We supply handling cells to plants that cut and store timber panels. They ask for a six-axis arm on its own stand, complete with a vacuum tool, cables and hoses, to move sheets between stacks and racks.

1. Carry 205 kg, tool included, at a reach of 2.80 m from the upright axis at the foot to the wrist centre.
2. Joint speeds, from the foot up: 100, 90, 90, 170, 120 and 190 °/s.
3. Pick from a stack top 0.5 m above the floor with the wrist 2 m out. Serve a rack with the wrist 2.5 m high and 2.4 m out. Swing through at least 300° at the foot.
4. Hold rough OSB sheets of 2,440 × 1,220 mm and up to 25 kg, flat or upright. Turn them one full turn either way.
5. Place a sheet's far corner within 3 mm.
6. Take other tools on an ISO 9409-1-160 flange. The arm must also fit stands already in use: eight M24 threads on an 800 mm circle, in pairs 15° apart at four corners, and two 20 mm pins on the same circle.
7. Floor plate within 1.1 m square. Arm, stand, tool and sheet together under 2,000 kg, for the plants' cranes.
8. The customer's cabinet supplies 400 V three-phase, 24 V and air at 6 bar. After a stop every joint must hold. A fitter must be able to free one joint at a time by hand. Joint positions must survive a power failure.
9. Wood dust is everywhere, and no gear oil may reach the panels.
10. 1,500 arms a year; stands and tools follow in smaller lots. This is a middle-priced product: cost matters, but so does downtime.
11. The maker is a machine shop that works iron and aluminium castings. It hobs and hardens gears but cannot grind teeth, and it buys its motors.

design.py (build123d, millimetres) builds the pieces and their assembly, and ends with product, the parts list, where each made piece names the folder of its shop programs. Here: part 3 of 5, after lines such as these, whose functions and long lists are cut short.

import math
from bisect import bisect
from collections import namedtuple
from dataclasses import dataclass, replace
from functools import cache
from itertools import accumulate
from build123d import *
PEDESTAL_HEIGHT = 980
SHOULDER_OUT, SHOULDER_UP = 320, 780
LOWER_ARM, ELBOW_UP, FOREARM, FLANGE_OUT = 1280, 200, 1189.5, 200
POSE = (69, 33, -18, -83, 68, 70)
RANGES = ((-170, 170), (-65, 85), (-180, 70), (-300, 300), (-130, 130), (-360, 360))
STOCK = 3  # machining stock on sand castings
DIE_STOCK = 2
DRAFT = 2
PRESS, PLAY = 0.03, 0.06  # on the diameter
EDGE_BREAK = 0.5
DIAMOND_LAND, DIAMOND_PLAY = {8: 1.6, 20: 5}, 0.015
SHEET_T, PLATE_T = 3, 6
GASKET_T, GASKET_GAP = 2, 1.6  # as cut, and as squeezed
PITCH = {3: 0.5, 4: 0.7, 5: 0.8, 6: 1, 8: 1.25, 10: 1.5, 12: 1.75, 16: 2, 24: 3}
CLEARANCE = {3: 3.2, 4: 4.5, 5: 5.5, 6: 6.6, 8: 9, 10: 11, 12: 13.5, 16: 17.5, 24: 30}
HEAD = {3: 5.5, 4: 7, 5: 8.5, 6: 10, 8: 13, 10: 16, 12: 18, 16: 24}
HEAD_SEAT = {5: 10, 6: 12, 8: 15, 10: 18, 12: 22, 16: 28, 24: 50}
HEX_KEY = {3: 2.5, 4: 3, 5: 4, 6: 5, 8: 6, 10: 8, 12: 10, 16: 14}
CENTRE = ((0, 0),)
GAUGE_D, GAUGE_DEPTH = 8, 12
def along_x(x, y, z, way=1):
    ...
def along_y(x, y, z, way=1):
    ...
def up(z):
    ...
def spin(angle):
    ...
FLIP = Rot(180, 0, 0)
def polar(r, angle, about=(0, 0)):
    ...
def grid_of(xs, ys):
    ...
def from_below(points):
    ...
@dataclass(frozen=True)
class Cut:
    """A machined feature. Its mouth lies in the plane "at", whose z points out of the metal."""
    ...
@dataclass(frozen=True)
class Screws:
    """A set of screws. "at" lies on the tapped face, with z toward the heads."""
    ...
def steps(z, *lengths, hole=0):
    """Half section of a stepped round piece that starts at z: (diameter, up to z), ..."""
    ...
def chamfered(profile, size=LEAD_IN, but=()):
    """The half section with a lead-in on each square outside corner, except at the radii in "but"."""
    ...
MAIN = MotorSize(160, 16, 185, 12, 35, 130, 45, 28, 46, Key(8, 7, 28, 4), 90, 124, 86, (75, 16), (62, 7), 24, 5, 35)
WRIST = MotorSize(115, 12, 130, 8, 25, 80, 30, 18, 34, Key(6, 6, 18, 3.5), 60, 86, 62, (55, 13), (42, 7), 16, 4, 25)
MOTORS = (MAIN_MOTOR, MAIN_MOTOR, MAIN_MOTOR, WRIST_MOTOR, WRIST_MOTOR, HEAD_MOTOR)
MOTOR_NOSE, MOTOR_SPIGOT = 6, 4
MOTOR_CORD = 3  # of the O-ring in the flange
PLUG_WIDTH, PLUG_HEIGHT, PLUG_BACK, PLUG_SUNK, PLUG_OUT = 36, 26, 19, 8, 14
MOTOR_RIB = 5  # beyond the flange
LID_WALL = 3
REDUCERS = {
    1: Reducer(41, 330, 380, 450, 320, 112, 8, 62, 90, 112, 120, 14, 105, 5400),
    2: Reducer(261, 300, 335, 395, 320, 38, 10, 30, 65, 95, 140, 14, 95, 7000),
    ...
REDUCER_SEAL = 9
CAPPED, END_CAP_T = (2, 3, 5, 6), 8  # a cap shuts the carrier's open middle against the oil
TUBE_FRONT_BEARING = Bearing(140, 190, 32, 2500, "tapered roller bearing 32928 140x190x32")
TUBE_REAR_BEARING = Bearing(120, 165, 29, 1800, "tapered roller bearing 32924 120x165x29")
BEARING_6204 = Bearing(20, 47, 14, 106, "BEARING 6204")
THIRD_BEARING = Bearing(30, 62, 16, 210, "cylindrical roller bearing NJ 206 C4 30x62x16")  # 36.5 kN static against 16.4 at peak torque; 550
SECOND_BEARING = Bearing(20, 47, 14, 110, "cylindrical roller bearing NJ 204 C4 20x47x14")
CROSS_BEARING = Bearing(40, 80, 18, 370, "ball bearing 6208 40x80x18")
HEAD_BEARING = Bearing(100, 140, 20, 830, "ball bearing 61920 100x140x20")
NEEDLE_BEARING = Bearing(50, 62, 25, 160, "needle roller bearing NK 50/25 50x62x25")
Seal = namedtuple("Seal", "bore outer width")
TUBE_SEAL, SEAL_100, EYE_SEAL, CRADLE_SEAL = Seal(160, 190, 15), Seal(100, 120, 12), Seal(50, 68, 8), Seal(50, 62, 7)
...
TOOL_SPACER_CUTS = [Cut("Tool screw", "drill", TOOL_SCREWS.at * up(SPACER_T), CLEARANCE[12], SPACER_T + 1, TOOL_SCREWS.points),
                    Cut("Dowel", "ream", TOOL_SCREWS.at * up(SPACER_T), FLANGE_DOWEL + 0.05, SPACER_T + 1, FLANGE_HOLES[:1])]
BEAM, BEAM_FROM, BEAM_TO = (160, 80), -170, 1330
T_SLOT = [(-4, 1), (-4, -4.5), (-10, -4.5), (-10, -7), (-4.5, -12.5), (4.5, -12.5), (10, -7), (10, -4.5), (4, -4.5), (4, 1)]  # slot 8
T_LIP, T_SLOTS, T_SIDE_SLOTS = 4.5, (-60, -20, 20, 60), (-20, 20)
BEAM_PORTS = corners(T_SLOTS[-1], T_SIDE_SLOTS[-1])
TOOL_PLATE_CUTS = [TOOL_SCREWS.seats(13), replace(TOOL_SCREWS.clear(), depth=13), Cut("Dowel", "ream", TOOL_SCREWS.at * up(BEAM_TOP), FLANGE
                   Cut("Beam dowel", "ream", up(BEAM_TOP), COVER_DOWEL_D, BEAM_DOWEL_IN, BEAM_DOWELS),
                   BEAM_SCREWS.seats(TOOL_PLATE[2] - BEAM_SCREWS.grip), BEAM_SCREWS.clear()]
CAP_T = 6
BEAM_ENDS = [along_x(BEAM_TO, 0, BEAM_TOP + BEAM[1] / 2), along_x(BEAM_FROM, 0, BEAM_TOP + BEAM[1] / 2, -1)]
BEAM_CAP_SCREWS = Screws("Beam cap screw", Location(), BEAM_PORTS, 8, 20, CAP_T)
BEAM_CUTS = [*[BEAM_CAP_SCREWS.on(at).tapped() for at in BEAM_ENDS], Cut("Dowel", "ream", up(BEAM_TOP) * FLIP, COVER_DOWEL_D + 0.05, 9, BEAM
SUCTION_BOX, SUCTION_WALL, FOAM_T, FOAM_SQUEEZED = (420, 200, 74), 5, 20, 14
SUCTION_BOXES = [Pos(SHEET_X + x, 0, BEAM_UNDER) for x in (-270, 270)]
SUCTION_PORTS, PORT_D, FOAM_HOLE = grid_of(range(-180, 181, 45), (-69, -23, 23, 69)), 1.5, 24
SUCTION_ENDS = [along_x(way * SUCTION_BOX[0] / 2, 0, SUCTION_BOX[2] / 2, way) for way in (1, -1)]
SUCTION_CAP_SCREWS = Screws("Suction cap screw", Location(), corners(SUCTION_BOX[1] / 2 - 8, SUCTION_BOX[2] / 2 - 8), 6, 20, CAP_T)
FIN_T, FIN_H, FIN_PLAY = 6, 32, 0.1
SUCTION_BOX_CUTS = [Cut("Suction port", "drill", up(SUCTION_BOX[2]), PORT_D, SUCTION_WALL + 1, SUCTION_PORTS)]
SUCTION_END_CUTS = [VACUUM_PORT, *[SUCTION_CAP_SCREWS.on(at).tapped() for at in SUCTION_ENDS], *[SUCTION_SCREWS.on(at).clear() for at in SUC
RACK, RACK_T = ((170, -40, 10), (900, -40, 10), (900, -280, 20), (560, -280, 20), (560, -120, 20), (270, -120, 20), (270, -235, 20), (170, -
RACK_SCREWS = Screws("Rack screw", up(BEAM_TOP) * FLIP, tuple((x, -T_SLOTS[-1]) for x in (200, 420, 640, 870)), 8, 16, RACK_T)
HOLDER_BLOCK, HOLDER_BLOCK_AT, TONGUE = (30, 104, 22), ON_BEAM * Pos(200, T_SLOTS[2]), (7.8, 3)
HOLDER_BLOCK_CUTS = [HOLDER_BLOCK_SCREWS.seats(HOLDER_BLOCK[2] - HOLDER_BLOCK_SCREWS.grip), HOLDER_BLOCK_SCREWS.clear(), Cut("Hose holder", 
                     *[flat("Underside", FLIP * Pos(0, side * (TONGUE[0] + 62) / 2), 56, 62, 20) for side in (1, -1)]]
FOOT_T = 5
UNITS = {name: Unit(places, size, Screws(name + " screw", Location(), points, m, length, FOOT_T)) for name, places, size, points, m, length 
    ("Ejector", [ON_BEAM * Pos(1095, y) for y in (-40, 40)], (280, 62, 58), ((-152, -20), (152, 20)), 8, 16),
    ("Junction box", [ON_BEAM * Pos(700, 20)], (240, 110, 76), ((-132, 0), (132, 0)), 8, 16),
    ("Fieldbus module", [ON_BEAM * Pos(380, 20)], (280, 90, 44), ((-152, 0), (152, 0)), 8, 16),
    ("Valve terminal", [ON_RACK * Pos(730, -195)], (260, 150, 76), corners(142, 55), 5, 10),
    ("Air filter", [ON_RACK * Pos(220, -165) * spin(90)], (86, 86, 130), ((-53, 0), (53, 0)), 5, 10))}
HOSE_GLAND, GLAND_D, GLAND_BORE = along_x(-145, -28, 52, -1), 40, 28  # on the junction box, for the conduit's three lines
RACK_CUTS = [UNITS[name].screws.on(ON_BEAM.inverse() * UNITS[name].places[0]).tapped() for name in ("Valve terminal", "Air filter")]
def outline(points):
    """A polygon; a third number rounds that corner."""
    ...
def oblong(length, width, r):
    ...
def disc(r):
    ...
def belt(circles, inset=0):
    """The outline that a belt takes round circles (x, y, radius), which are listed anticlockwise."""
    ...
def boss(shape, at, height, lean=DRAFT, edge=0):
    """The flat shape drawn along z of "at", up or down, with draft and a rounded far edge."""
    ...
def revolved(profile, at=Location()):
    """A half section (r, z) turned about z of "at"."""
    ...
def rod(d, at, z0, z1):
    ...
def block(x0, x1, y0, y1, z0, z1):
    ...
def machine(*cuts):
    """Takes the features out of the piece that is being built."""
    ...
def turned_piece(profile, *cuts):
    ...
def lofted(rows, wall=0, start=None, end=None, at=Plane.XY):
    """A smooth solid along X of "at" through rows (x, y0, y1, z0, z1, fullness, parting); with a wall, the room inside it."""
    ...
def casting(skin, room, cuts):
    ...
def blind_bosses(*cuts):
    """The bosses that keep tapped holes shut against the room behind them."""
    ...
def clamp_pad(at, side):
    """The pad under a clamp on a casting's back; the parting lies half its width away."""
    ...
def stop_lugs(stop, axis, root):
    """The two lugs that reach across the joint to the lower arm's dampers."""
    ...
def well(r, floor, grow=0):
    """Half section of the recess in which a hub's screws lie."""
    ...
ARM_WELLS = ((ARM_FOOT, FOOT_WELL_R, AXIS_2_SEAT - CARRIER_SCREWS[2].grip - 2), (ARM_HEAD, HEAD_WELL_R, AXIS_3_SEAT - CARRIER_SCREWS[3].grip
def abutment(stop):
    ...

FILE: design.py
@cache
def lower_arm_skin():
    fork = belt(((0, 0, FORK_R + 3), (*polar(110, -CRANK_ANGLE - 180), 95)))
    root = belt(((ELBOW_STOP.r - 3, 0, 45), (ELBOW_STOP.r - 40, 0, 48)))
    parting = CRANK_AT * up(ARM_PARTING - BALANCER_Y)
    with BuildPart() as part:
        add(lofted(ARM_ROWS, at=ALONG_UP, **ARM_ENDS))
        for at, r, y in ((ARM_FOOT, FOOT_HUB_R, AXIS_2_SEAT), (ARM_HEAD, HEAD_HUB_R, AXIS_3_SEAT)):
            top = y + PILOT + STOCK
            add(revolved([(0, ARM_PARTING - 30), (r + 4, ARM_PARTING - 30), (r + 10, ARM_PARTING), (r + 4, top - 10, 10), (r, top), (0, top)], at))
        add([abutment(SHOULDER_STOP), abutment(ELBOW_STOP), clamp_pad(ARM_BACK_CLAMP, -1)])
        add([boss(root, ARM_HEAD * spin(sum(ELBOW_STOP.flanks) / 2 - 90) * up(ARM_PARTING), height, edge=8) for height in (lug_tip(ELBOW_STOP) - 8 - ARM_PARTING, -12)])
        add(boss(fork, parting, FORK_HALF + STOCK + BALANCER_Y - ARM_PARTING, edge=5))
        add(boss(fork, parting, -FORK_HALF - STOCK + BALANCER_Y - ARM_PARTING, edge=5))
        add([revolved(well(r, floor), at) for at, r, floor in ARM_WELLS], mode=Mode.SUBTRACT)
    return part.part


def fork_slot():
    """The room between the two lugs in which the balancer's eye swings."""
    with BuildPart() as part:
        add(rod(2 * FORK_SLOT_R, CRANK_AT, -FORK_GAP / 2, FORK_GAP / 2))
        add(rod(2 * FOOT_HUB_R + 37, ARM_FOOT, -400, 0), mode=Mode.SUBTRACT)
        add(rod(2 * EYE_R + 12, CRANK_AT, -FORK_GAP / 2, FORK_GAP / 2))
    return part.part


@cache
def lower_arm_room():
    with BuildPart() as part:
        add(lofted(ARM_ROWS[1:-1], ARM_WALL, at=ALONG_UP))
        add([revolved(well(r, 0, HUB_WALL), at) for at, r, _ in ARM_WELLS], mode=Mode.SUBTRACT)
        add([revolved([(0, -60), (30, -60), (18, 2), (0, 2)], at) for at in ARM_CLAMPS], mode=Mode.SUBTRACT)
        add(rod(2 * (FORK_SLOT_R + HUB_WALL), CRANK_AT, -FORK_GAP / 2 - HUB_WALL, FORK_GAP / 2 + HUB_WALL), mode=Mode.SUBTRACT)
        add([rod(ARM_WAY_D, at, -15, 45) for at in ARM_WAYS])
        for z in ARM_HOLES:
            with BuildSketch(Plane(along_y(0, ARM_PARTING, z))):
                SlotOverall(ARM_HOLE[1], ARM_HOLE[0], rotation=90)
            extrude(amount=55)
        add([rod(100, at, floor - 10, floor + 55) for at, _, floor in ARM_WELLS])
        add(fork_slot())
        add(rod(EYE_PIN - 2 * STOCK, CRANK_AT, -FORK_HALF - 10, FORK_HALF + 10))
    return part.part


def make_lower_arm():
    return casting(lower_arm_skin(), lower_arm_room(), LOWER_ARM_CUTS + LOWER_ARM_HOLES)


@cache
def balancer_housing_skin():
    r, end = TRUNNION_RACE.bore / 2 + STOCK, TRUNNION_RACE.width + STOCK
    with BuildPart() as part:
        add(revolved(BALANCER_SKIN))
        add([revolved([(0, -50), (62, -50), (48, STOCK - 0.8), (r + 1, STOCK, 4), (r, end - 0.4), (0, end + 0.6)], at) for at in TRUNNIONS])
        fillet(part.edges(Select.NEW), 6)
    return part.part


def make_balancer_housing():
    return casting(balancer_housing_skin(), revolved(BALANCER_ROOM), BALANCER_CUTS)


@cache
def cradle_bracket_skin():
    x, y, _ = CRADLE_SOLE.position
    length, width, height = CRADLE_FOOT
    web = outline([(-38, -10), (x - length / 2 + 8, y + 10), (x + length / 2 - 8, y + 10), (32, 24)])
    with BuildPart() as part:
        add(boss(web, Location(), CRADLE_WEB / 2, edge=4))
        add(boss(disc(CRADLE_HUB_R), Location(), CRADLE_HALF + STOCK))
        add(boss(oblong(length, height + STOCK, 3), Pos(x, y + (height - STOCK) / 2), width / 2, 1.2))
        mirror(about=Plane.XY)
    return part.part


def cradle_bracket_room():
    return rod(NEEDLE_BEARING.outer - 2 * STOCK, Location(), -CRADLE_HALF - 10, CRADLE_HALF + 10)


def make_cradle_bracket():
    return casting(cradle_bracket_skin(), cradle_bracket_room(), CRADLE_CUTS)


@cache
def rod_eye_skin():
    with BuildPart() as part:
        with BuildSketch() as plan:
            Circle(EYE_R + 1)
            Rectangle(EYE_NECK + STOCK, ROD_D + 2, align=(Align.MAX, Align.CENTER))
            fillet(plan.vertices().filter_by_position(Axis.X, -EYE_R, -EYE_R / 2), 15)
        extrude(amount=EYE_HALF + STOCK, taper=DRAFT)
        mirror(about=Plane.XY)
    return part.part


def rod_eye_room():
    return rod(EYE_SEAL.outer - 2 * STOCK, Location(), -EYE_HALF - 10, EYE_HALF + 10)


def make_rod_eye():
    return casting(rod_eye_skin(), rod_eye_room(), EYE_CUTS)


@cache
def arm_housing_skin():
    with BuildPart() as part:
        add(boss(belt(CASE_OUTLINE), GEAR_COVER_AT * up(STOCK), CASE_REAR - CASE_FRONT - STOCK, 0, 22))
        add(revolved(BARREL, AXIS_4))
        add(revolved(ELBOW_DRUM, AXIS_3))
        add(boss(oblong(TOP_PAD_SIZE[0] + 6, TOP_PAD_SIZE[1] + 6, 16), TOP_PAD * up(-60), 60 + STOCK, 3))
        add(boss(oblong(MAIN.side + 6, MAIN.side + 6, 16), MOTOR_3 * up(-8), 8 + STOCK))
        add(boss(oblong(114, 32, 12), BRACKET_AT * up(-10), 10 + STOCK))
        add(boss(oblong(WRIST.side + 6, WRIST.side + 6, 14), MOTOR_4 * up(-20), 20 + STOCK, 0))
        web = outline([(CASE_FRONT - 25, -36), (-150, 90), (-100, -150), (CASE_FRONT - 25, -150)])
        add([boss(web, AXIS_3, -14), boss(web, AXIS_3, 5)])
        add(stop_lugs(ELBOW_STOP, AXIS_3, 20))
    return part.part


def gear_room():
    depth = CASE_FLOOR - CASE_REAR
    with BuildPart() as part:
        add(boss(belt(CASE_OUTLINE, 12), up(depth - 26), 12 - depth, 0, 10))
        add(boss(belt(CASE_OUTLINE, 2 * CASE_RIM - 1), up(depth - 30), 45, 0))
        add([rod(d, Pos(*at), -20, z) for at, d, z in (((0, 0), 204, STOCK), (THIRD_AT, 86, STOCK), (SECOND_AT, 70, STOCK), (MOTOR_4_AT, 152, -6))], mode=Mode.SUBTRACT)
    return GEAR_CASE * part.part


@cache
def arm_housing_room():
    with BuildPart() as part:
        add(revolved(ELBOW_HOLLOW, AXIS_3))
        add(revolved([(0, -200), (90, -200), (84, -120), (84, 65), (108, 92), (108, 200), (0, 200)], AXIS_4), mode=Mode.SUBTRACT)
        add(blind_bosses(DRUM_CLAMP_HOLE[1], BRACKET_SCREWS.on(BRACKET_AT).tapped()), mode=Mode.SUBTRACT)
        add(revolved(ELBOW_ROOM, AXIS_3))
        add(revolved(BARREL_ROOM, AXIS_4))
        add(gear_room())
        add(rod(36, MOTOR_4, -40, 12))
    return part.part


def make_arm_housing():
    return casting(arm_housing_skin(), arm_housing_room(), ARM_HOUSING_CUTS)


def key_seat(key, d, z, angle=0):
    return Cut("Key seat", "slot", spin(angle) * Location(Plane((d / 2, 0, z), x_dir=(0, 0, 1), z_dir=(1, 0, 0))), key.width, key.depth, size=(key.length, key.width))


TILT_KEY_SEAT = key_seat(SHORT_KEY, TILT_WHEEL.key_d, REDUCERS[5].flange_from + TILT_WHEEL.teeth.z0 + 9)
ARM_TUBE_CUTS = [Cut("Wrist screw", "drill", up(TUBE_FACE), CLEARANCE[12], TUBE_FLANGE + 1, WRIST_SCREWS.points), Cut("Dowel", "ream", up(TUBE_FACE), COVER_DOWEL_D + 0.05, TUBE_FLANGE + 1, WRIST_DOWEL),
                 CABLE_GUIDE_SCREWS.tapped(), Cut("Cable clamp", "tap", TUBE_CLAMP * up(-CLAMP_THREAD) * FLIP, CLAMP_STUD, CLAMP_THREAD + 3),
                 Cut("Gauge seat", "bore", along_y(0, TUBE_COLLAR_R, HOUSING_FRONT + 12), GAUGE_D, GAUGE_DEPTH)]
TUBE_KEY_SEATS = [key_seat(TUBE_KEY, TUBE_WHEEL.key_d, TUBE_KEY_Z, angle) for angle in TUBE_KEY_ANGLES]
TUBE_REAR = chamfered([*TUBE_REAR_SEATS, *TUBE_NECK, *TUBE_FRONT_SEATS, (TUBE_COLLAR_R, HOUSING_FRONT + 3), (TUBE_COLLAR_R, 170), (TUBE_BORE / 2, 170)], but=[TUBE_COLLAR_R])[:-3]
TUBE_FRONT = [(88, TUBE_FACE - TUBE_FLANGE), *chamfered([(75, TUBE_FACE - TUBE_FLANGE), (WRIST_R, TUBE_FACE - TUBE_FLANGE), (WRIST_R, TUBE_FACE), (WRIST_SPIGOT / 2, TUBE_FACE),
                                                         (WRIST_SPIGOT / 2, TUBE_FACE + PILOT), (75, TUBE_FACE + PILOT)], but=[75])[1:]]


def make_arm_tube():
    return turned_piece([*TUBE_REAR, *TUBE_WAIST, *TUBE_FRONT, *TUBE_ROOM[::-1]], *ARM_TUBE_CUTS, *TUBE_KEY_SEATS)


def head_room(grow=0):
    """The gap between the cheeks, scooped above and below for the head at the ends of its tilt."""
    with BuildPart() as part:
        add(boss(outline([(GAP_ROOT - grow, -GAP - grow, 60 + grow), (170, -GAP - grow), (170, GAP + grow), (GAP_ROOT - grow, GAP + grow, 60 + grow)]), up(-160), 320, 0))
        for angle in RANGES[4]:
            add(boss(oblong(2 * (GAP + grow) - 1, 2 * (SCOOP_R + grow), GAP + grow - 6), Rot(0, angle, 0) * along_x(0, 0, 0), 320, 0))
        add(block(-400, 170, -200, 200, -160, 160), mode=Mode.INTERSECT)
    return part.part

@cache
def wrist_body_skin():
    with BuildPart() as part:
        add(lofted(WRIST_ROWS, end=(CHEEK_R, "y")))
        add(block(-600, 200, -CHEEK - STOCK, CHEEK + STOCK, -200, 200), mode=Mode.INTERSECT)
        add(head_room(), mode=Mode.SUBTRACT)
    return part.part


@cache
def wrist_body_room():
    with BuildPart() as part:
        add(lofted(WRIST_ROWS[1:-1], WRIST_WALL))
        add(block(WRIST_REAR + WRIST_BACK_WALL, -150, 20 - CHEEK, CHEEK - 20, -200, 200), mode=Mode.INTERSECT)
        add(head_room(WRIST_WALL), mode=Mode.SUBTRACT)
        add([rod(500, MOTOR_5, -MOTOR_5_WALL, -3), rod(154, MOTOR_5, -5, STOCK), rod(70, along_y(CROSS_X, 0, 0), CROSS_END - STOCK, CHEEK), rod(30, WRIST_HOLDER, -27, 0),
             rod(30, IDLER_SCREW.at, -26, 0)], mode=Mode.SUBTRACT)
        add(boss(disc(24), LEFT_CHEEK * Pos(CROSS_X, 0, 15), -58, edge=8))
        add(boss(belt(((0, 0, 110), (-50, 0, 88))), LEFT_CHEEK * up(15), -37, edge=6) - rod(HEAD_BEARING.outer + 28, LEFT_CHEEK, -30, 20))
        add(rod(WRIST_PILOT - 2 * STOCK, WRIST_BACK, -50, 15))
        add(rod(56, MOTOR_5, -30, 10))
        add(boss(oblong(*WRIST_WINDOW, 30), LEFT_CHEEK * Pos(WRIST_WINDOW_X, 0, -40), 55, 0))
        add(rod(CROSS_BEARING.outer - 2 * STOCK, RIGHT_CHEEK * Pos(CROSS_X, 0), -30, 15))
        add([rod(REDUCERS[5].body - 2 * STOCK, RIGHT_CHEEK, -50, 15), rod(SEAL_100.outer - 2 * STOCK, LEFT_CHEEK, -50, 15)])
    return part.part


def make_wrist_body():
    return casting(wrist_body_skin(), wrist_body_room(), [*WRIST_BODY_CUTS, WRIST_GAUGE])


@cache
def tilting_head_skin():
    with BuildPart() as part:
        add(revolved([(0, MOTOR_6_FACE - STOCK), (NOSE_R, MOTOR_6_FACE - STOCK, 8), (NOSE_R, NOSE + STOCK), (0, NOSE + STOCK)], along_x(0, 0, 0)))
        add([boss(belt(((0, 0, EAR_R), (70, 0, 52))), along_y(0, way * EAR_INNER, 0, way), EAR_OUTER + STOCK - EAR_INNER, edge=5) for way in (1, -1)])
    return part.part


@cache
def tilting_head_room():
    with BuildPart() as part:
        add(revolved([(0, MOTOR_6_FACE - 15), (18, MOTOR_6_FACE - 15), (18, HEAD_ROOM_X), (72, HEAD_ROOM_X, 5), (72, NOSE + 15), (0, NOSE + 15)], along_x(0, 0, 0)))
        add(rod(TRUNNION_BORE, along_y(0, 0, 0), -EAR_OUTER - 12, EAR_OUTER + 12))
        add(block(-EAR_R - 5, 0, EAR_INNER - 5, EAR_INNER + CABLE_GROOVE[1], -CABLE_GROOVE[0] / 2, CABLE_GROOVE[0] / 2))
    return part.part


def make_tilting_head():
    return casting(tilting_head_skin(), tilting_head_room(), HEAD_CUTS)


# ---------------------------------------------------------------- die-cast covers: joint face at z = 0

def flutes(plan, screws):
    """The cast pockets, open to the side, in which a cover's screw heads lie."""
    rim, r = belt(plan).outer_wire(), HEAD_SEAT[screws.m] / 2
    ways = [(rim.closest_points(Vector(point))[0] - Vector(point)).normalized() * 20 for point in screws.points]
    return [boss(belt(((0, 0, r + 2.7), (way.X, way.Y, r + 6))), Pos(*point, screws.grip + DIE_STOCK + 58), -58) for point, way in zip(screws.points, ways)]


def dish_room(plan, wall, height, edge, posts, lean=DRAFT):
    """The inside of a cover. posts: (point, radius, z at which the boss ends)."""
    with BuildPart() as part:
        add(boss(belt(plan, wall), up(-DIE_STOCK), height + DIE_STOCK - wall, lean, edge))
        for point, r, z in posts:
            add(boss(disc(r), Pos(*point, height) * FLIP, height - z), mode=Mode.SUBTRACT)
    return part.part


@cache
def gear_cover_skin():
    with BuildPart() as part:
        add(boss(belt(CASE_OUTLINE), up(-DIE_STOCK), COVER_T + DIE_STOCK, edge=18))
        add(boss(disc(74), up(COVER_T - 2), 16, 15, 5))
        add(revolved([(0, -DIE_STOCK), (54, -DIE_STOCK), (57, COVER_T + 20), (0, COVER_T + 20)]), mode=Mode.SUBTRACT)
        add(flutes(CASE_OUTLINE, GEAR_COVER_SCREWS), mode=Mode.SUBTRACT)
    return part.part


def gear_cover_room():
    through = -DIE_STOCK - 1
    posts = [((0, 0), 71, through), (THIRD_AT, 42 + SLEEVE_WALL, through), (SECOND_AT, 34 + SLEEVE_WALL, through), *[(p, 16, through) for p in GEAR_COVER_SCREWS.points], *[(p, 10, through) for p in COVER_DOWELS],
             *[(p, 16, COVER_T - 16) for p in GEAR_COVER_OIL[1].points], *[(tuple(at.position)[:2], 13, 10) for at in COVER_CLAMPS]]
    with BuildPart() as part:
        add(dish_room(CASE_OUTLINE, COVER_WALL, COVER_T, 10, posts))
        add([boss(disc(bearing.outer / 2 - 4), Pos(*at, -DIE_STOCK), COVER_T - COVER_WALL, 3, 4) for at, bearing in ((THIRD_SEAT, THIRD_BEARING), (SECOND_SEAT, SECOND_BEARING))])
    return part.part


@cache
def wrist_gear_cover_skin():
    return boss(belt(RIGHT_OUTLINE), up(-DIE_STOCK), WRIST_COVER_H + 4 + DIE_STOCK, 5, 22) - flutes(RIGHT_OUTLINE, RIGHT_COVER_SCREWS)


def wrist_gear_cover_room():
    return dish_room(RIGHT_OUTLINE, WRIST_COVER_WALL, WRIST_COVER_H + 4, 16, [*[(p, 14, -DIE_STOCK - 1) for p in RIGHT_COVER_SCREWS.points], *[(p, 15, WRIST_COVER_H - 10) for p in WRIST_OIL[1].points]], 5)


def cable_cover_shape(wall):
    """The cable cover's crown falls away toward the tube."""
    front, rear = LEFT_OUTLINE
    top = HOSE_POST_AT.position.Z + 1
    with BuildPart() as part:
        for z, inset, back in ((-DIE_STOCK, 0, 0), (0.35 * top, 2, 8), (0.7 * top - wall / 2, 10, 50), (top - wall, 32 - wall / 2, 150)):
            with BuildSketch(Plane.XY.offset(z)):
                add(belt((front, (rear[0] + back, 0, rear[2] + back * 0.15)), inset + wall))
        loft()
    return part.part


@cache
def wrist_cable_cover_skin():
    return cable_cover_shape(0) - flutes(LEFT_OUTLINE, LEFT_COVER_SCREWS)


def wrist_cable_cover_room():
    with BuildPart() as part:
        add(cable_cover_shape(WRIST_COVER_WALL))
        add([boss(disc(14), Pos(*point, WRIST_COVER_H) * FLIP, WRIST_COVER_H + DIE_STOCK + 1) for point in LEFT_COVER_SCREWS.points], mode=Mode.SUBTRACT)
        add(boss(disc(16), HOSE_POST_AT * FLIP, 18), mode=Mode.SUBTRACT)
    return part.part


def make_gear_cover():
    return casting(gear_cover_skin(), gear_cover_room(), GEAR_COVER_CUTS)


def make_wrist_gear_cover():
    return casting(wrist_gear_cover_skin(), wrist_gear_cover_room(), RIGHT_COVER_CUTS)


def make_wrist_cable_cover():
    return casting(wrist_cable_cover_skin(), wrist_cable_cover_room(), LEFT_COVER_CUTS)


def motor_section(size, inset=0):
    """A square with a flute at each corner for the flange screws."""
    half, flute = size.side / 2 - 2 - inset, size.circle / math.sqrt(8) - size.screw - 1 - inset
    return outline([(*tuple((spin(a) * Pos(x, y)).position)[:2], r) for a in (0, 90, 180, 270) for x, y, r in ((half, flute, 7 - inset), (flute, flute, size.screw + inset), (flute, half, 7 - inset))])


def lid_skin(size):
    return boss(motor_section(size), Location(), size.lid, 3, 4)


def lid_room(size):
    with BuildPart() as part:
        add(boss(motor_section(size, LID_WALL), Location(), size.lid - LID_WALL, 3, 2))
        for x, y in lid_screws(size, Location()).points:
            add(boss(belt(((x, -y, size.lid_screw + 1), (1.2 * x, -y, size.lid_screw + 1))), up(size.lid) * FLIP, size.lid + 1), mode=Mode.SUBTRACT)
            add(boss(disc(CLEARANCE[size.lid_screw] / 2 + 0.6), Pos(x, y), size.lid, 1.5))
    return part.part


def make_main_motor_lid():
    return casting(lid_skin(MAIN), lid_room(MAIN), [])


def make_wrist_motor_lid():
    return casting(lid_skin(WRIST), lid_room(WRIST), [])


# ---------------------------------------------------------------- gears

def half_tooth(module, count, r, backlash):
    """Half the angle that a 20 degree involute tooth takes up at the radius r."""
    pitch_r, pressure = module * count / 2, math.radians(20)
    here = math.acos(min(pitch_r * math.cos(pressure) / r, 1))
    return math.degrees((math.pi * module / 2 - backlash) / (2 * pitch_r) + math.tan(pressure) - pressure - math.tan(here) + here)


def tooth_gap(teeth):
    module, count = teeth.module, teeth.count
    root, base, over = module * (count / 2 - 1.25), module * count / 2 * math.cos(math.radians(20)), module * (count / 2 + 1.3)
    low = max(root, base)
    radii = [low + (over - low) * (k / 5) ** 1.5 for k in range(6)]
    with BuildSketch() as sketch:
        with BuildLine():
            for way in (1, -1):
                flank = Spline(*[polar(r, way * (180 / count - half_tooth(module, count, r, teeth.backlash))) for r in radii])
                foot = polar(root, way * (180 / count - half_tooth(module, count, root, teeth.backlash)))
                if root < base:
                    Line(foot, flank @ 0)
            Line(foot, (foot[0], -foot[1]))
            Line(flank @ 1, ((flank @ 1).X, -(flank @ 1).Y))
        make_face()
    return sketch.sketch


def gear_cuts(wheel):
    if wheel is CENTRE_GEAR:
        return [CENTRE_GEAR_SCREWS.clear()]
    return [] if wheel.key_z is None else [key_seat(wheel.key, wheel.key_d, wheel.key_z)]


def keyways(wheel):
    return TUBE_KEY_ANGLES if wheel is TUBE_WHEEL else (0,)


def keyway_reach(key, d):
    return d / 2 + key.height - key.depth + 0.3


def geared_piece(wheel):
    teeth, key = wheel.teeth, wheel.key
    with BuildPart() as part:
        with BuildSketch(Plane.XZ):
            add(outline(wheel.profile))
        revolve(axis=Axis.Z)
        with BuildSketch(Plane.XY.offset(teeth.z0)):
            with PolarLocations(0, teeth.count, 180 / teeth.count):
                add(tooth_gap(teeth))
        extrude(amount=teeth.z1 - teeth.z0, mode=Mode.SUBTRACT)
        if key and wheel.key_z is None:
            add([spin(angle) * block(0, keyway_reach(key, wheel.key_d), -key.width / 2, key.width / 2, -100, 100) for angle in keyways(wheel)], mode=Mode.SUBTRACT)
        machine(*gear_cuts(wheel))
    return part.part


def make_axis_1_pinion():
    return geared_piece(AXIS_1_PINION)


def make_centre_gear():
    return geared_piece(CENTRE_GEAR)


def make_tube_wheel():
    return geared_piece(TUBE_WHEEL)


def make_third_shaft():
    return geared_piece(THIRD_SHAFT)


def make_second_wheel():
    return geared_piece(SECOND_WHEEL)


def make_second_shaft():
    return geared_piece(SECOND_SHAFT)


def make_first_wheel():
    return geared_piece(FIRST_WHEEL)


def make_axis_4_pinion():
    return geared_piece(AXIS_4_PINION)


def make_tilt_wheel():
    return geared_piece(TILT_WHEEL)


def make_idler():
    return geared_piece(IDLER)


def make_cross_shaft():
    return geared_piece(CROSS_SHAFT)


# ---------------------------------------------------------------- turned and moulded pieces

def make_stop_pin():
    return turned_piece(STOP_PIN)


def make_seal_tube():
    return turned_piece(SEAL_TUBE)


def make_cable_tube():
    with BuildPart() as part:
        add(turned_piece(CABLE_TUBE))
        split(bisect_by=LINER_FLAT, keep=Keep.BOTTOM)
    return part.part


def make_cable_guide():
    return turned_piece(CABLE_GUIDE, replace(CABLE_GUIDE_SCREWS, at=Location()).clear())


def make_guide_sleeve():
    return turned_piece(GUIDE_SLEEVE, GUIDE_SCREWS.clear())


def sleeve_blank(bearing):
    """Its bore is turned true to the outside, and then ground off centre."""
    return chamfered(steps(0, (bearing.outer + 2 * SLEEVE_WALL + 2 * PRESS, bearing.width), hole=bearing.outer - 2 * SLEEVE_THROW - 0.1))


def sleeve_mark(bearing):
    return Cut("Mark", "drill", FLIP, 1.5, 1.5, ((0, -(bearing.outer + SLEEVE_WALL) / 2),))


def eccentric_sleeve(bearing):
    with BuildPart() as part:
        add(revolved(sleeve_blank(bearing)))
        with Locations((0, -SLEEVE_THROW)):
            Hole(bearing.seat / 2)
        machine(sleeve_mark(bearing))
    return part.part


def make_third_shaft_sleeve():
    return eccentric_sleeve(THIRD_BEARING)


def make_second_shaft_sleeve():
    return eccentric_sleeve(SECOND_BEARING)


def make_piston_rod():
    return turned_piece(PISTON_ROD)


def make_piston():
    return turned_piece(PISTON)


def make_eye_cover():
    return turned_piece(EYE_COVER)


def make_eye_shaft():
    return turned_piece(EYE_SHAFT, EYE_SCREW.tapped())


def make_eye_sleeve():
    return turned_piece(EYE_SLEEVE)


def make_idler_stud():
    return turned_piece(IDLER_STUD)


def make_head_trunnion():
    return turned_piece(HEAD_TRUNNION, TRUNNION_SCREWS.clear())


def make_hose_post():
    return turned_piece(HOSE_POST, HOSE_POST_THREAD)


def make_tool_disc():
    return turned_piece(TOOL_DISC, *TOOL_DISC_CUTS, DISC_GAUGE)


def make_tool_spacer():
    return turned_piece(TOOL_SPACER, *TOOL_SPACER_CUTS)


def spring_piece(spring):
    with BuildPart() as part:
        with BuildSketch():
            Circle(spring.outer / 2)
            Circle(spring.outer / 2 - spring.wire, mode=Mode.SUBTRACT)
        extrude(amount=SPRING_LENGTH)
    return part.part


def make_outer_spring():
    return spring_piece(SPRINGS["Outer spring"])


def make_middle_spring():
    return spring_piece(SPRINGS["Middle spring"])


def make_inner_spring():
    return spring_piece(SPRINGS["Inner spring"])


def make_core_spring():
    return spring_piece(SPRINGS["Core spring"])


# ---------------------------------------------------------------- plates, boards and the tool

def plate(shape, thickness, *holes, cuts=()):
    """holes: (diameter, points), or a set of screws that pass through."""
    with BuildPart() as part:
        with BuildSketch():
            add(shape)
            for d, points in [(CLEARANCE[h.m], h.points) if isinstance(h, Screws) else h for h in holes]:
                with Locations(*points):
                    Circle(d / 2, mode=Mode.SUBTRACT)
        extrude(amount=thickness)
        machine(*cuts)
    return part.part


def make_connector_plate():
    shape = oblong(*CONNECTOR_PLATE, 12) - POWER_SOCKET * oblong(*POWER_HOLE, 3)
    return plate(shape, PLATE_T, CONNECTOR_SCREWS, *[(d + 0.4, [point]) for point, d in ROUND_SOCKETS.values()], cuts=CONNECTOR_PLATE_CUTS)


def make_board_cover():
    return plate(oblong(*BOARD_COVER, 14), SHEET_T, BOARD_COVER_SCREWS, (BUTTON_HOLE, BRAKE_BUTTONS), cuts=BOARD_COVER_CUTS)


def make_button_guard():
    return plate(oblong(*BUTTON_GUARD, 14), GUARD_T, (FINGER_HOLE, BRAKE_BUTTONS), cuts=[GUARD_SCREWS.clear()])


def make_board_gasket():
    return plate(oblong(*BOARD_COVER, 14) - oblong(*BOARD_WINDOW, 10), GASKET_T, BOARD_COVER_SCREWS)


def lid_gasket(size):
    return plate(motor_section(size), GASKET_T, (size.chamber, CENTRE), lid_screws(size, Location()))


def make_main_lid_gasket():
    return lid_gasket(MAIN)


def make_wrist_lid_gasket():
    return lid_gasket(WRIST)


def make_measuring_board():
    return plate(oblong(*MEASURING_BOARD, 0), BOARD_T, (CLEARANCE[3], MEASURING_POSTS + CELL_HOLES + RELEASE_HOLES))


def make_brake_board():
    return plate(oblong(*BRAKE_BOARD, 0), BOARD_T, (CLEARANCE[3], BRAKE_POSTS))


def make_end_plate():
    with BuildPart() as part:
        add(plate(disc(END_PLATE_D / 2), END_PLATE_T, (PRESS_HOLE, CENTRE), cuts=END_PLATE_CUTS))
        chamfer(part.faces().sort_by(Axis.Z)[-1].outer_wire().edges(), EDGE_BREAK)
    return part.part


def make_press_cover():
    return plate(disc(PRESS_COVER_D / 2), SHEET_T, PRESS_COVER_SCREWS, (VENT_D, CENTRE))


def make_eye_washer():
    return plate(disc(EYE_WASHER_D / 2), EYE_WASHER_T, EYE_SCREW)


def make_bearing_retainer():
    return plate(disc(RETAINER_D / 2), SHEET_T, RETAINER_SCREWS, (RETAINER_HOLE, CENTRE))


def make_dress_bracket():
    """Drawn with the screwed leg on z = 0; y points down the housing."""
    with BuildPart() as part:
        with BuildSketch(Plane.YZ):
            add(outline(DRESS_BRACKET))
        extrude(amount=DRESS_BRACKET_W / 2, both=True)
        with Locations(*BRACKET_SCREWS.points):
            Hole(CLEARANCE[BRACKET_SCREWS.m] / 2, 2 * PLATE_T)
        with Locations(*[(*point, DRESS_REACH) for point in DRESS_HOLES]):
            Hole(DRESS_HOLE_D / 2 + 0.2, 2 * PLATE_T)
        with Locations(DRESS_CLAMP):
            Hole(CLEARANCE[CLAMP_STUD] / 2, 2 * PLATE_T)
    return part.part


def make_tool_plate():
    with BuildPart() as part:
        with BuildSketch(Plane.XY.offset(SPACER_T)):
            Rectangle(*TOOL_PLATE[:2])
        extrude(amount=TOOL_PLATE[2])
        chamfer(part.edges().filter_by(Plane.XY), EDGE_BREAK)
        machine(*TOOL_PLATE_CUTS)
    return part.part


def make_holder_block():
    with BuildPart() as part:
        with BuildSketch(Plane.XY.offset(-TONGUE[1])):
            Rectangle(*HOLDER_BLOCK[:2])
        extrude(amount=HOLDER_BLOCK[2] + TONGUE[1])
        machine(*HOLDER_BLOCK_CUTS)
    return part.part


def beam_section():
    width, height = BEAM
    with BuildSketch() as sketch:
        Rectangle(width, height)
        chamfer(sketch.vertices(), 2)
        with Locations(*[spin(a) * Pos(x, height / 2) for a in (0, 180) for x in T_SLOTS], *[spin(a) * Pos(x, width / 2) for a in (90, 270) for x in T_SIDE_SLOTS]):
            add(outline(T_SLOT), mode=Mode.SUBTRACT)
        with Locations(*BEAM_PORTS):
            Circle((8 - PITCH[8]) / 2, mode=Mode.SUBTRACT)
        with Locations((-27, 0), (27, 0)):
            Rectangle(50, 46, mode=Mode.SUBTRACT)
        with Locations(*grid_of((-40, 0, 40), (-31.5, 31.5))):
            Rectangle(13, 9, mode=Mode.SUBTRACT)
        with Locations((-66, 0), (66, 0)):
            Rectangle(20, 13, mode=Mode.SUBTRACT)
    return sketch.face()


def make_tool_beam():
    with BuildPart() as part:
        extrude(BEAM_ENDS[0] * beam_section(), BEAM_TO - BEAM_FROM, dir=(-1, 0, 0))
        machine(*BEAM_CUTS)
    return part.part


def make_beam_cap():
    return plate(oblong(*BEAM, 4), CAP_T, BEAM_CAP_SCREWS)

def suction_section():
    _, width, height = SUCTION_BOX
    with BuildSketch() as sketch:
        Rectangle(width, height)
        chamfer(sketch.vertices(), 2)
        Rectangle(width - 2 * SUCTION_WALL, height - 2 * SUCTION_WALL, mode=Mode.SUBTRACT)
        with Locations(*[(way * (BEAM[0] / 2 + FIN_PLAY + FIN_T / 2), -height / 2) for way in (1, -1)]):
            Rectangle(FIN_T, FIN_H, align=(Align.CENTER, Align.MAX))
        chamfer(sketch.vertices().group_by(Axis.Y)[0], 1)
        with Locations(*SUCTION_CAP_SCREWS.points):
            Circle(6.5)
            Circle((6 - PITCH[6]) / 2, mode=Mode.SUBTRACT)
    return sketch.face()


def make_suction_box():
    with BuildPart() as part:
        extrude(SUCTION_ENDS[0] * suction_section(), SUCTION_BOX[0], dir=(-1, 0, 0))
        machine(*SUCTION_BOX_CUTS, *SUCTION_END_CUTS)
    return part.part


def make_suction_cap():
    return plate(oblong(*SUCTION_BOX[1:], 3), CAP_T, SUCTION_CAP_SCREWS)


def make_suction_gasket():
    with BuildSketch() as window:
        Rectangle(*(size - 2 * SUCTION_WALL for size in SUCTION_BOX[1:]))
        chamfer(window.vertices(), 15)
    return plate(oblong(*SUCTION_BOX[1:], 3) - window.face(), GASKET_T, SUCTION_CAP_SCREWS)


def make_foam_pad():
    return plate(oblong(*SUCTION_BOX[:2], 6), FOAM_T, (FOAM_HOLE, SUCTION_PORTS))


def make_valve_rack():
    return plate(outline(RACK), RACK_T, RACK_SCREWS, cuts=RACK_CUTS)


# ---------------------------------------------------------------- bought pieces

def ring(inner, outer, width, z=0, lead=0.5):
    return turned_piece(chamfered(steps(z, (outer, z + width), hole=inner), lead) if lead else steps(z, (outer, z + width), hole=inner))


@cache
def cap_screw(m, length):
    with BuildPart() as part:
        add(revolved([(0, -length), (m / 2 - 0.5, -length), (m / 2, 0.5 - length), (m / 2, 0), (HEAD[m] / 2, 0), (HEAD[m] / 2, 0.9 * m), (HEAD[m] / 2 - 0.1 * m, m), (0, m)]))
        with BuildSketch(Plane.XY.offset(m)):
            RegularPolygon(HEX_KEY[m] / 2, 6, major_radius=False)
        extrude(amount=-0.55 * m, mode=Mode.SUBTRACT)
    return part.part


def set_screw(m, length):
    with BuildPart() as part:
        add(revolved([(0, -length), (m / 2 - 0.6, -length), (m / 2, 0.6 - length), (m / 2, 0), (0, 0)]))
        with BuildSketch():
            RegularPolygon(m / 4, 6, major_radius=False)
        extrude(amount=-m, mode=Mode.SUBTRACT)
    return part.part


def damper(stop):
    length, width, thickness = stop.size
    with BuildPart() as part:
        add(boss(oblong(length, width, 5), Location(), thickness, 0, 3))
        machine(damper_screws(stop).clear(), damper_screws(stop).seats(thickness))
    return part.part


@cache
def hex_piece(across, height, shank=0, length=0, hole=0, nose=(0, 0)):
    """A hexagon on z = 0, with a shank below it, a round nose above it or a hole through it."""
    with BuildPart() as part:
        with BuildSketch():
            RegularPolygon(across / 2, 6, major_radius=False)
        extrude(amount=height)
        if shank:
            add(rod(shank, Location(), -length, 0))
        if nose[0]:
            add(rod(nose[0], Location(), height, height + nose[1]))
        if hole:
            Hole(hole / 2)
    return part.part


@cache
def dowel(d, length):
    return turned_piece(chamfered(steps(0, (d + PRESS / 2, length)), d / 10))


def diamond_pin(d, half):
    """A round shank below z = 0, and above it a head that is relieved along x."""
    r, land = (d - DIAMOND_PLAY) / 2, DIAMOND_LAND[d] / 2
    crest = math.sqrt(r * r - land * land)
    with BuildPart() as part:
        add(revolved(chamfered(steps(-half, (d + PRESS / 2, 0), (2 * r, half)), d / 10)))
        with BuildSketch():
            with PolarLocations(0, 2):
                add(outline([(land, -d), (d, -d), (d, d), (land, d), (land, crest), (0.7 * r, 0), (land, -crest)]))
        extrude(amount=half, mode=Mode.SUBTRACT)
    return part.part


@cache
def o_ring(inner, cord):
    with BuildPart() as part:
        Torus((inner + cord) / 2, cord / 2)
    return part.part


@cache
def parallel_key(key):
    """Drawn as it lies in a key seat."""
    with BuildPart() as part:
        with BuildSketch(Plane.XY.offset(-key.depth)):
            SlotOverall(key.length, key.width)
        extrude(amount=key.height)
    return part.part


@cache
def bearing_rings(bearing):
    """Inner ring with the rolling elements as a band, and outer ring."""
    r0, r1, w = bearing.bore / 2, bearing.outer / 2, bearing.width
    if bearing is BEARING_6204:
        return ring(bearing.bore, 28.6, w, lead=0), ring(29.2, bearing.outer, w, lead=0.3)
    if bearing in (THIRD_BEARING, SECOND_BEARING):  # the rollers stay in the outer ring; the inner one has one rib, and draws out
        race, rib, lip = (r0 + (r1 - r0) * share for share in (0.24, 0.35, 0.68))
        return (turned_piece(chamfered(steps(0, (2 * rib, 0.2 * w - 0.03), (2 * race, w), hole=bearing.bore))),
                turned_piece(chamfered([(lip, 0), (r1, 0), (r1, w), (lip, w), (lip, 0.8 * w), (race + 0.03, 0.8 * w), (race + 0.03, 0.2 * w), (lip, 0.2 * w)], but=[lip])))
    if bearing in (TUBE_FRONT_BEARING, TUBE_REAR_BEARING):  # the cone, with its rollers, lifts out of the cup toward +z
        rib, small, large = (r0 + (r1 - r0) * share for share in (0.36, 0.6, 0.88))
        rollers = [(small + (large - small) * share - 0.01, share * w) for share in (0.15, 0.85)]
        cone = [(r0, 0), (rib, 0), (rib, rollers[0][1]), *rollers, (rib, rollers[1][1]), (rib, w), (r0, w)]
        return turned_piece(chamfered(cone)), turned_piece(chamfered([(small, 0), (r1, 0), (r1, w), (large, w)]))
    a, b, c = (r0 + (r1 - r0) * share for share in (0.33, 0.68, 0.78))
    inner = chamfered([(r0, 0), (a, 0), (a, 0.25 * w), (c, 0.25 * w), (c, 0.75 * w), (a, 0.75 * w), (a, w), (r0, w)], but=[c])
    outer = chamfered([(b, 0), (r1, 0), (r1, w), (b, w), (b, 0.75 * w + 0.03), (c + 0.03, 0.75 * w + 0.03), (c + 0.03, 0.25 * w - 0.03), (b, 0.25 * w - 0.03)], but=[b])
    return turned_piece(inner), turned_piece(outer)


@cache
def lip_seal(seal):
    r0, r1, w = seal.bore / 2, seal.outer / 2 + 0.1, seal.width
    return turned_piece([(r0 + 1, 0), (r1, 0), (r1, w), (r1 - 1.5, w), (r1 - 1.5, 2), (r0 + 2.5, 2), (r0 + 2, w - 1), (r0 - 0.5, w - 2), (r0 - 0.5, w - 3)])


@cache
def end_cap(d):
    return turned_piece([(d / 2 - 1.2, 0), (d / 2 + 0.2, 0), (d / 2 + 0.2, END_CAP_T), (0, END_CAP_T), (0, END_CAP_T - 1.5), (d / 2 - 1.2, END_CAP_T - 1.5)])


def grommet():
    ways = ((6, INLET_PLACES[:6]), (8, INLET_PLACES[6:7] + CENTRE))
    return turned_piece(chamfered(steps(-22, (FRAME_INLET_D + CORED_FIT, 0), (FRAME_INLET_D + 8, 3)), 1.5), *[Cut("Cable", "drill", up(3), d, 25, from_below(points)) for d, points in ways])


def arm_grommet():
    """Its bore is rounded at both ends."""
    r0, r1 = HARNESS_CLAMP.bore / 2, (ARM_WAY_D + CORED_FIT) / 2
    return turned_piece([(r0, 0, 10), (r1, 0, 2), (r1, ARM_GROMMET_T, 2), (r0, ARM_GROMMET_T, 10)])


def trunnion_grommet():
    return turned_piece(chamfered(steps(0, (TRUNNION_BORE + 1, 20)), 1.5), *[Cut("Cable", "drill", up(20), d, 20, ((0, y),)) for d, y in ((8, 7), (6, -7))])


@cache
def motor_parts(motor):
    size, length = motor.size, motor.length
    (race, race_w), chamber = size.bearing, length - size.chamber_length
    front, rear, shaft, seal = 4, chamber - race_w - 3, size.shaft, Seal(size.shaft, *size.seal)
    brake_end = chamber + 0.4 * size.chamber_length
    plug = block(size.chamber / 2 - 10, size.side / 2 - PLUG_SUNK, -PLUG_WIDTH / 2, PLUG_WIDTH / 2, length - PLUG_BACK - PLUG_HEIGHT / 2, length - PLUG_BACK + PLUG_HEIGHT / 2)
    with BuildPart() as stator:
        extrude(oblong(size.side, size.side, 14), size.flange)
        extrude(motor_section(size), length)
        add(boss(oblong(20, size.side / 2, 6), spin(motor.rib) * Pos(size.side / 2 + MOTOR_RIB - 10, 0, 2 * size.flange), length - 3 * size.flange, 0, 3))
        add(rod(size.spigot - PLAY, Location(), -MOTOR_SPIGOT, 0))
        add(revolved(steps(-5, (seal.outer, front), (race, front + race_w), (race - 7, front + race_w + 5), (size.rotor + 2, rear - 5), (race - 7, rear), (race, rear + race_w), (shaft + 4, chamber), (size.chamber, length))), mode=Mode.SUBTRACT)
        add(ring(size.spigot + 5, size.spigot + 13, 0.8 * MOTOR_CORD, lead=0), mode=Mode.SUBTRACT)
        add([plug, Pos(PLUG_SUNK, 0) * plug], mode=Mode.SUBTRACT)
        machine(motor_screws(size, Location(), "").clear(), lid_screws(size, up(length)).tapped())
    with BuildPart() as rotor:
        add(revolved(steps(-MOTOR_NOSE, (shaft - PLAY, front + race_w + 0.05), (shaft + 8, front + race_w + 12), (size.rotor, rear - 12), (shaft + 8, rear - 0.05), (shaft - PLAY, brake_end), (16, brake_end + 16))))
        add(rod(size.socket, Location(), -MOTOR_NOSE, size.socket_depth - MOTOR_NOSE), mode=Mode.SUBTRACT)
        add(block(0, keyway_reach(size.key, size.socket), -size.key.width / 2, size.key.width / 2, -MOTOR_NOSE, size.socket_depth - MOTOR_NOSE), mode=Mode.SUBTRACT)
    with BuildPart() as socket:
        add(plug)
    with BuildPart() as connector:
        add(boss(oblong(PLUG_WIDTH - 1, PLUG_HEIGHT - 1, 4), along_x(size.side / 2 - PLUG_SUNK, 0, length - PLUG_BACK), PLUG_SUNK + PLUG_OUT, 0, 2))
    return dict(stator=stator.part, rotor=rotor.part, socket=socket.part, connector=connector.part, bearing=ring(shaft, race, race_w), bearings=(up(front), up(rear)),
                brake=ring(shaft + 0.4, size.chamber, brake_end - chamber, chamber), resolver=ring(17, 52, 15, brake_end + 0.02), seal=up(seal.width - MOTOR_SPIGOT) * FLIP * lip_seal(seal))


@cache
def reducer_parts(n):
    r = REDUCERS[n]
    first, journal, race = r.front + REDUCER_SEAL, r.carrier - 2 * r.race, r.carrier + r.race
    width = round((r.case_end - first) / 4)
    with BuildPart() as case:
        add(ring(journal + 2, r.body - PLAY, r.case_end - r.front, r.front))
        add(ring(race, r.flange, r.flange_to - r.flange_from, r.flange_from))
        add([rod(r.carrier + 18, Location(), 0, first), rod(race, Location(), 0, first + width), rod(race, Location(), r.case_end - width, r.length)], mode=Mode.SUBTRACT)
        machine(CASE_SCREWS[n].clear())
    screws = CARRIER_SCREWS[n]
    profile = chamfered(steps(0, (r.carrier - PLAY, first - 0.05), (journal - PLAY, r.case_end + 0.05), (r.rear, r.length), hole=r.hole), 0.5)
    with BuildPart() as carrier:
        add(revolved(profile))
        if n == 1:
            add(rod(DRAIN_D, Pos(*DRAIN), 0, r.length), mode=Mode.SUBTRACT)
        if n in (1, 5):
            add(rod(r.hole + 12, Location(), r.length - 30, r.length - 14), mode=Mode.SUBTRACT)
        machine(*([screws.clear(), screws.seats(r.length - screws.grip)] if n == 5 else [screws.tapped()]))
    return dict(case=case.part, carrier=carrier.part, bearing=ring(journal, race, width), bearings=(up(first), up(r.case_end - width)), seal=lip_seal(Seal(r.carrier, r.carrier + 18, REDUCER_SEAL - 1)))


def reducer_shaft(n, *outside, hole=0):
    """Half section of an input shaft that runs in the reducer's own bearings."""
    r = REDUCERS[n]
    return chamfered(steps(r.length - 55, (r.hole - PLAY, r.length - 29.95), (r.hole + 12 - PLAY, r.length - 14.05), (r.hole - PLAY, r.length + 1), *outside, hole=hole), 0.4)


def axis_1_input():
    screws = CENTRE_GEAR_SCREWS.on(up(CENTRE_GEAR_SEAT))
    return turned_piece(reducer_shaft(1, (172, CENTRE_GEAR_SEAT), (125 - PLAY, CENTRE_GEAR_SEAT + 12), hole=106), screws.tapped())


def axis_5_input():
    start = REDUCERS[5].flange_from + TILT_WHEEL.teeth.z0
    return turned_piece(reducer_shaft(5, (34, start), (TILT_WHEEL.key_d + PRESS, start + 19)), TILT_KEY_SEAT)


def input_gear(n, size, reach):
    """The reducer's own pinion, drawn in its motor's place."""
    shank, d = size.socket_depth - 2, REDUCERS[n].hole - 2
    return turned_piece(chamfered(steps(-reach, (d, 30 - reach), (size.socket + 6, -MOTOR_NOSE), (size.socket + PRESS, shank - MOTOR_NOSE))), motor_key_seat(size))


def motor_key_seat(size):
    return key_seat(size.key, size.socket, size.socket_depth / 2 - 1 - MOTOR_NOSE)


def bevel_teeth(count, mate):
    """A bevel gear's rim with its apex at the origin and its back toward +z."""
    cone, reach = math.atan2(count, mate), BEVEL_MODULE * math.hypot(count, mate) / 2
    virtual = count / math.cos(cone)

    def spot(height, way, k):
        turn = way * half_tooth(BEVEL_MODULE, virtual, BEVEL_MODULE * (virtual / 2 + height), 2 * BACKLASH) / math.cos(cone)
        return polar(reach * math.cos(cone) * math.tan(cone + math.atan(BEVEL_MODULE * height / reach)), turn + 360 * k / count)

    heights = (-1.25, -0.5, 0.2, 0.9)
    teeth = outline([spot(h, way, k) for k in range(count) for way, order in ((-1, heights), (1, heights[::-1])) for h in order])
    near, far = reach - BEVEL_FACE, reach

    def rim(length, height):
        return length * math.sin(cone) + height * math.cos(cone), length * math.cos(cone) - height * math.sin(cone)

    with BuildPart() as part:
        loft([up(share * reach * math.cos(cone)) * teeth.scale(share, about=(0, 0, 0)) for share in (0.5, 1.25)], ruled=True)
        add(revolved([(0, rim(near, -4)[1]), rim(near, -4), rim(near, 4), rim(far, 4), rim(far, -5), (0, rim(far, -5)[1])]), mode=Mode.INTERSECT)
    return part.part


def bevel_pinion():
    """Drawn in its motor's place."""
    apex = MOTOR_5_FACE - CROSS_X
    with BuildPart() as part:
        add(up(apex) * bevel_teeth(BEVEL_PINION, BEVEL_WHEEL))
        add(revolved(chamfered(steps(apex + 35, (24, -MOTOR_NOSE), (WRIST.socket + PRESS, WRIST.socket_depth - 2 - MOTOR_NOSE)))))
        machine(motor_key_seat(WRIST))
    return part.part


def bevel_wheel():
    with BuildPart() as part:
        add(bevel_teeth(BEVEL_WHEEL, BEVEL_PINION))
        add(rod(44, Location(), 25, BEVEL_BACK))
        Hole(CROSS_SHAFT.key_d / 2)
        add(block(0, keyway_reach(WHEEL_KEY, CROSS_SHAFT.key_d), -WHEEL_KEY.width / 2, WHEEL_KEY.width / 2, 0, 60), mode=Mode.SUBTRACT)
    return part.part


def lock_nut():
    with BuildPart() as part:
        add(turned_piece([(55, 0), (66, 0), (LOCK_NUT.outer / 2, 4), (LOCK_NUT.outer / 2, LOCK_NUT.width), (55, LOCK_NUT.width)]))
        with PolarLocations(LOCK_NUT.outer / 2, 4, 45):
            Box(10, 12, 3 * LOCK_NUT.width, mode=Mode.SUBTRACT)
    return part.part


@cache
def holder(size):
    """A ring clamp on a stud; what it holds runs along x."""
    # The ring's two halves, and a hose holder's ball, are drawn as one
    with BuildPart() as part:
        add(revolved(steps(-CLAMP_THREAD, (CLAMP_STUD, 0), (size.foot, size.height - (size.bore + size.outer) / 4))))
        add(up(size.height) * Rot(0, -size.swivel, 0) * along_x(-size.width / 2, 0, 0) * ring(size.bore, size.outer, size.width, lead=2))
    return part.part


@cache
def round_socket(d):
    """A bulkhead socket; the panel lies from z = 0 to its thickness."""
    return turned_piece(steps(-22, (d - 3, -9), (d, PLATE_T), (d + 9, PLATE_T + 5), (d, PLATE_T + 30), hole=d - 13))


def power_socket():
    with BuildPart() as part:
        extrude(oblong(140, 44, 4), POWER_SCREWS.grip)
        extrude(oblong(POWER_HOLE[0] - 2, POWER_HOLE[1] - 2, 3), -PLATE_T - POWER_BACK)
        extrude(oblong(120, 43, 5), 32)
        extrude(up(14) * oblong(108, 32, 3), 20, mode=Mode.SUBTRACT)
        machine(replace(POWER_SCREWS, at=Location()).clear())
    return part.part


def release_battery():
    """Drawn with the measuring board under z = 0."""
    length, width, height = RELEASE_BATTERY
    with BuildPart() as part:
        extrude(oblong(length, width, 4), height)
        add(block(-8, 8, -4, 4, height - 1, MEASURING_POST - BRAKE_POST - BOARD_T))
        machine(RELEASE_SCREWS.tapped())
    return part.part


@cache
def board_post(length):
    with BuildPart() as part:
        add(hex_piece(5.5, length, 3, SHEET_T))
        machine(Cut("Board screw", "tap", up(length), 3, 6))
    return part.part


@cache
def tool_unit(name):
    _, (length, width, height), screws = UNITS[name]
    with BuildPart() as part:
        extrude(oblong(length + 42, width, 6), FOOT_T)
        if name == "Air filter":
            extrude(oblong(length, width, 10), 46)
            add(revolved([(0, 46), (36, 46), (36, height, 18), (0, height)]))
        else:
            add(boss(oblong(length, width, 6), Location(), height, 0, 3))
        if name in ("Valve terminal", "Fieldbus module"):
            with Locations(up(height)), GridLocations(32, width / 2, 8, 2):
                if name == "Valve terminal":
                    Box(26, width / 2 - 20, 44)
                else:
                    Cylinder(9, 30)
        if name == "Ejector":
            add(rod(40, along_x(0, 0, height + 12), -60, length / 2 - 10))
        if name == "Junction box":
            add(rod(GLAND_D, HOSE_GLAND, -30, 0))
            add(rod(GLAND_BORE, HOSE_GLAND, -20, 0), mode=Mode.SUBTRACT)
        machine(screws.clear())
    return part.part


# ---------------------------------------------------------------- the links in their pose

BASE = up(PEDESTAL_HEIGHT) * spin(180)
FRAME = BASE * spin(POSE[0])
ARM = FRAME * Pos(SHOULDER_OUT, 0, SHOULDER_UP) * Rot(0, POSE[1], 0)
HOUSING = ARM * up(LOWER_ARM) * Rot(0, POSE[2], 0)
TUBE = HOUSING * up(ELBOW_UP) * Rot(POSE[3], 0, 0)
FORK = TUBE * Pos(FOREARM, 0, 0)
TILT = FORK * Rot(0, POSE[4], 0)
DISC = TILT * Rot(POSE[5], 0, 0) * along_x(FLANGE_OUT, 0, 0)
TOOL = DISC  # at the zero of axis 6 the beam points to the left, where the conduit comes from, so that it winds equally far both ways
AXES = (FRAME, ARM * ARM_FOOT, HOUSING * AXIS_3, TUBE * along_x(0, 0, 0), TILT * along_y(0, 0, 0), DISC)


def way(place, direction=(0, 0, 1)):
    return (place * Pos(direction)).position - place.position


ANCHOR, EYE_CENTRE = (FRAME * Pos(ANCHOR_X, BALANCER_Y, ANCHOR_Z)).position, (ARM * CRANK_AT).position
EYE_OUT = (EYE_CENTRE - ANCHOR).length
BALANCER = Location(Plane(ANCHOR, x_dir=way(AXES[1]).cross(EYE_CENTRE - ANCHOR), z_dir=EYE_CENTRE - ANCHOR))
PULL_ROD = BALANCER * up(EYE_OUT)
EYE = PULL_ROD * Location(Plane((0, 0, 0), x_dir=(0, 0, 1), z_dir=(0, -1, 0)))
SPRING_LENGTH = SPRING_SEAT - EYE_OUT - PISTON_FACE
GUIDE = BALANCER * up(BALANCER_FRONT)
CRADLES = [FRAME * along_y(ANCHOR_X, BALANCER_Y + side * CRADLE_SPAN, ANCHOR_Z, -1) for side in (1, -1)]
CRADLE_BORES = [FRAME * along_y(ANCHOR_X, BALANCER_Y + side * TRUNNION_FACE, ANCHOR_Z, side) for side in (1, -1)]

MOTOR_PLACES = (FRAME * MOTOR_1, FRAME * MOTOR_2, HOUSING * MOTOR_3, HOUSING * MOTOR_4, FORK * MOTOR_5, TILT * MOTOR_6)
CASES = {1: FRAME * REDUCER_1, 2: FRAME * REDUCER_2, 3: HOUSING * REDUCER_3, 5: FORK * REDUCER_5, 6: TILT * REDUCER_6}
CARRIERS = {1: BASE * REDUCER_1, 2: ARM * ARM_FOOT * up(AXIS_2_SEAT), 3: ARM * ARM_HEAD * up(AXIS_3_SEAT), 5: TILT * REDUCER_5, 6: DISC * up(-DISC_T) * FLIP}

# Each gear stands turned so that its teeth lie in the gaps of the one before
THIRD_TURN = meshed(TUBE_WHEEL, -POSE[3], THIRD_SHAFT, THIRD_ANGLE)
SECOND_TURN = meshed(SECOND_WHEEL, THIRD_TURN, SECOND_SHAFT, SECOND_ANGLE)
IDLER_TURN = meshed(TILT_WHEEL, 0, IDLER, 180)
CROSS_TURN = meshed(IDLER, IDLER_TURN, CROSS_SHAFT, 180)
THIRD = HOUSING * GEAR_CASE * Pos(*THIRD_AT) * spin(THIRD_TURN)
SECOND = HOUSING * GEAR_CASE * Pos(*SECOND_AT) * spin(SECOND_TURN)
IDLE = FORK * RIGHT_CHEEK * Pos(IDLER_X, 0) * spin(IDLER_TURN)
CROSS = FORK * RIGHT_CHEEK * Pos(CROSS_X, 0) * spin(CROSS_TURN)
ROTOR_TURNS = (meshed(CENTRE_GEAR, 0, AXIS_1_PINION, MOTOR_1_ANGLE) - MOTOR_1_ANGLE - MOTOR_1_TURN, 0, 0, 180 - meshed(FIRST_WHEEL, SECOND_TURN, AXIS_4_PINION, MOTOR_4_ANGLE),
               180 + 180 / BEVEL_PINION - (CROSS_TURN - 180) * BEVEL_WHEEL / BEVEL_PINION, 0)
ROTORS = [place * spin(turn) for place, turn in zip(MOTOR_PLACES, ROTOR_TURNS)]
LIDS = [place * up(motor.length + GASKET_GAP) for place, motor in zip(MOTOR_PLACES, MOTORS)]
PLATE, BOARDS, COVER = BASE * PLATE_AT, FRAME * BOARD_AT * up(GASKET_GAP), HOUSING * GEAR_COVER_AT
SUCTION_CAPS = [TOOL * at * end * up(GASKET_GAP) for at in SUCTION_BOXES for end in SUCTION_ENDS]
UNDER = up(-(GASKET_T + GASKET_GAP) / 2)  # from a cover to its gasket
POST = FORK * LEFT_CHEEK * HOSE_POST_AT
CLAMPS = [("frame", FRAME * FRAME_CLAMP), ("lower arm", ARM * ARM_CLAMPS[0]), ("arm housing", HOUSING * DRUM_CLAMP), ("arm housing", COVER * COVER_CLAMPS[0]), ("arm housing", HOUSING * TOP_CLAMP),
          ("arm housing", HOUSING * BRACKET_AT * DRESS_CLAMP), ("frame", FRAME * COLUMN_CLAMP), ("lower arm", ARM * ARM_CLAMPS[1]), ("lower arm", ARM * ARM_BACK_CLAMP),
          ("arm housing", HOUSING * ELBOW_CLAMP), ("arm housing", COVER * COVER_CLAMPS[1])]
CABLE_CLAMPS = [AXES[3] * TUBE_CLAMP, FORK * CHEEK_CLAMP]
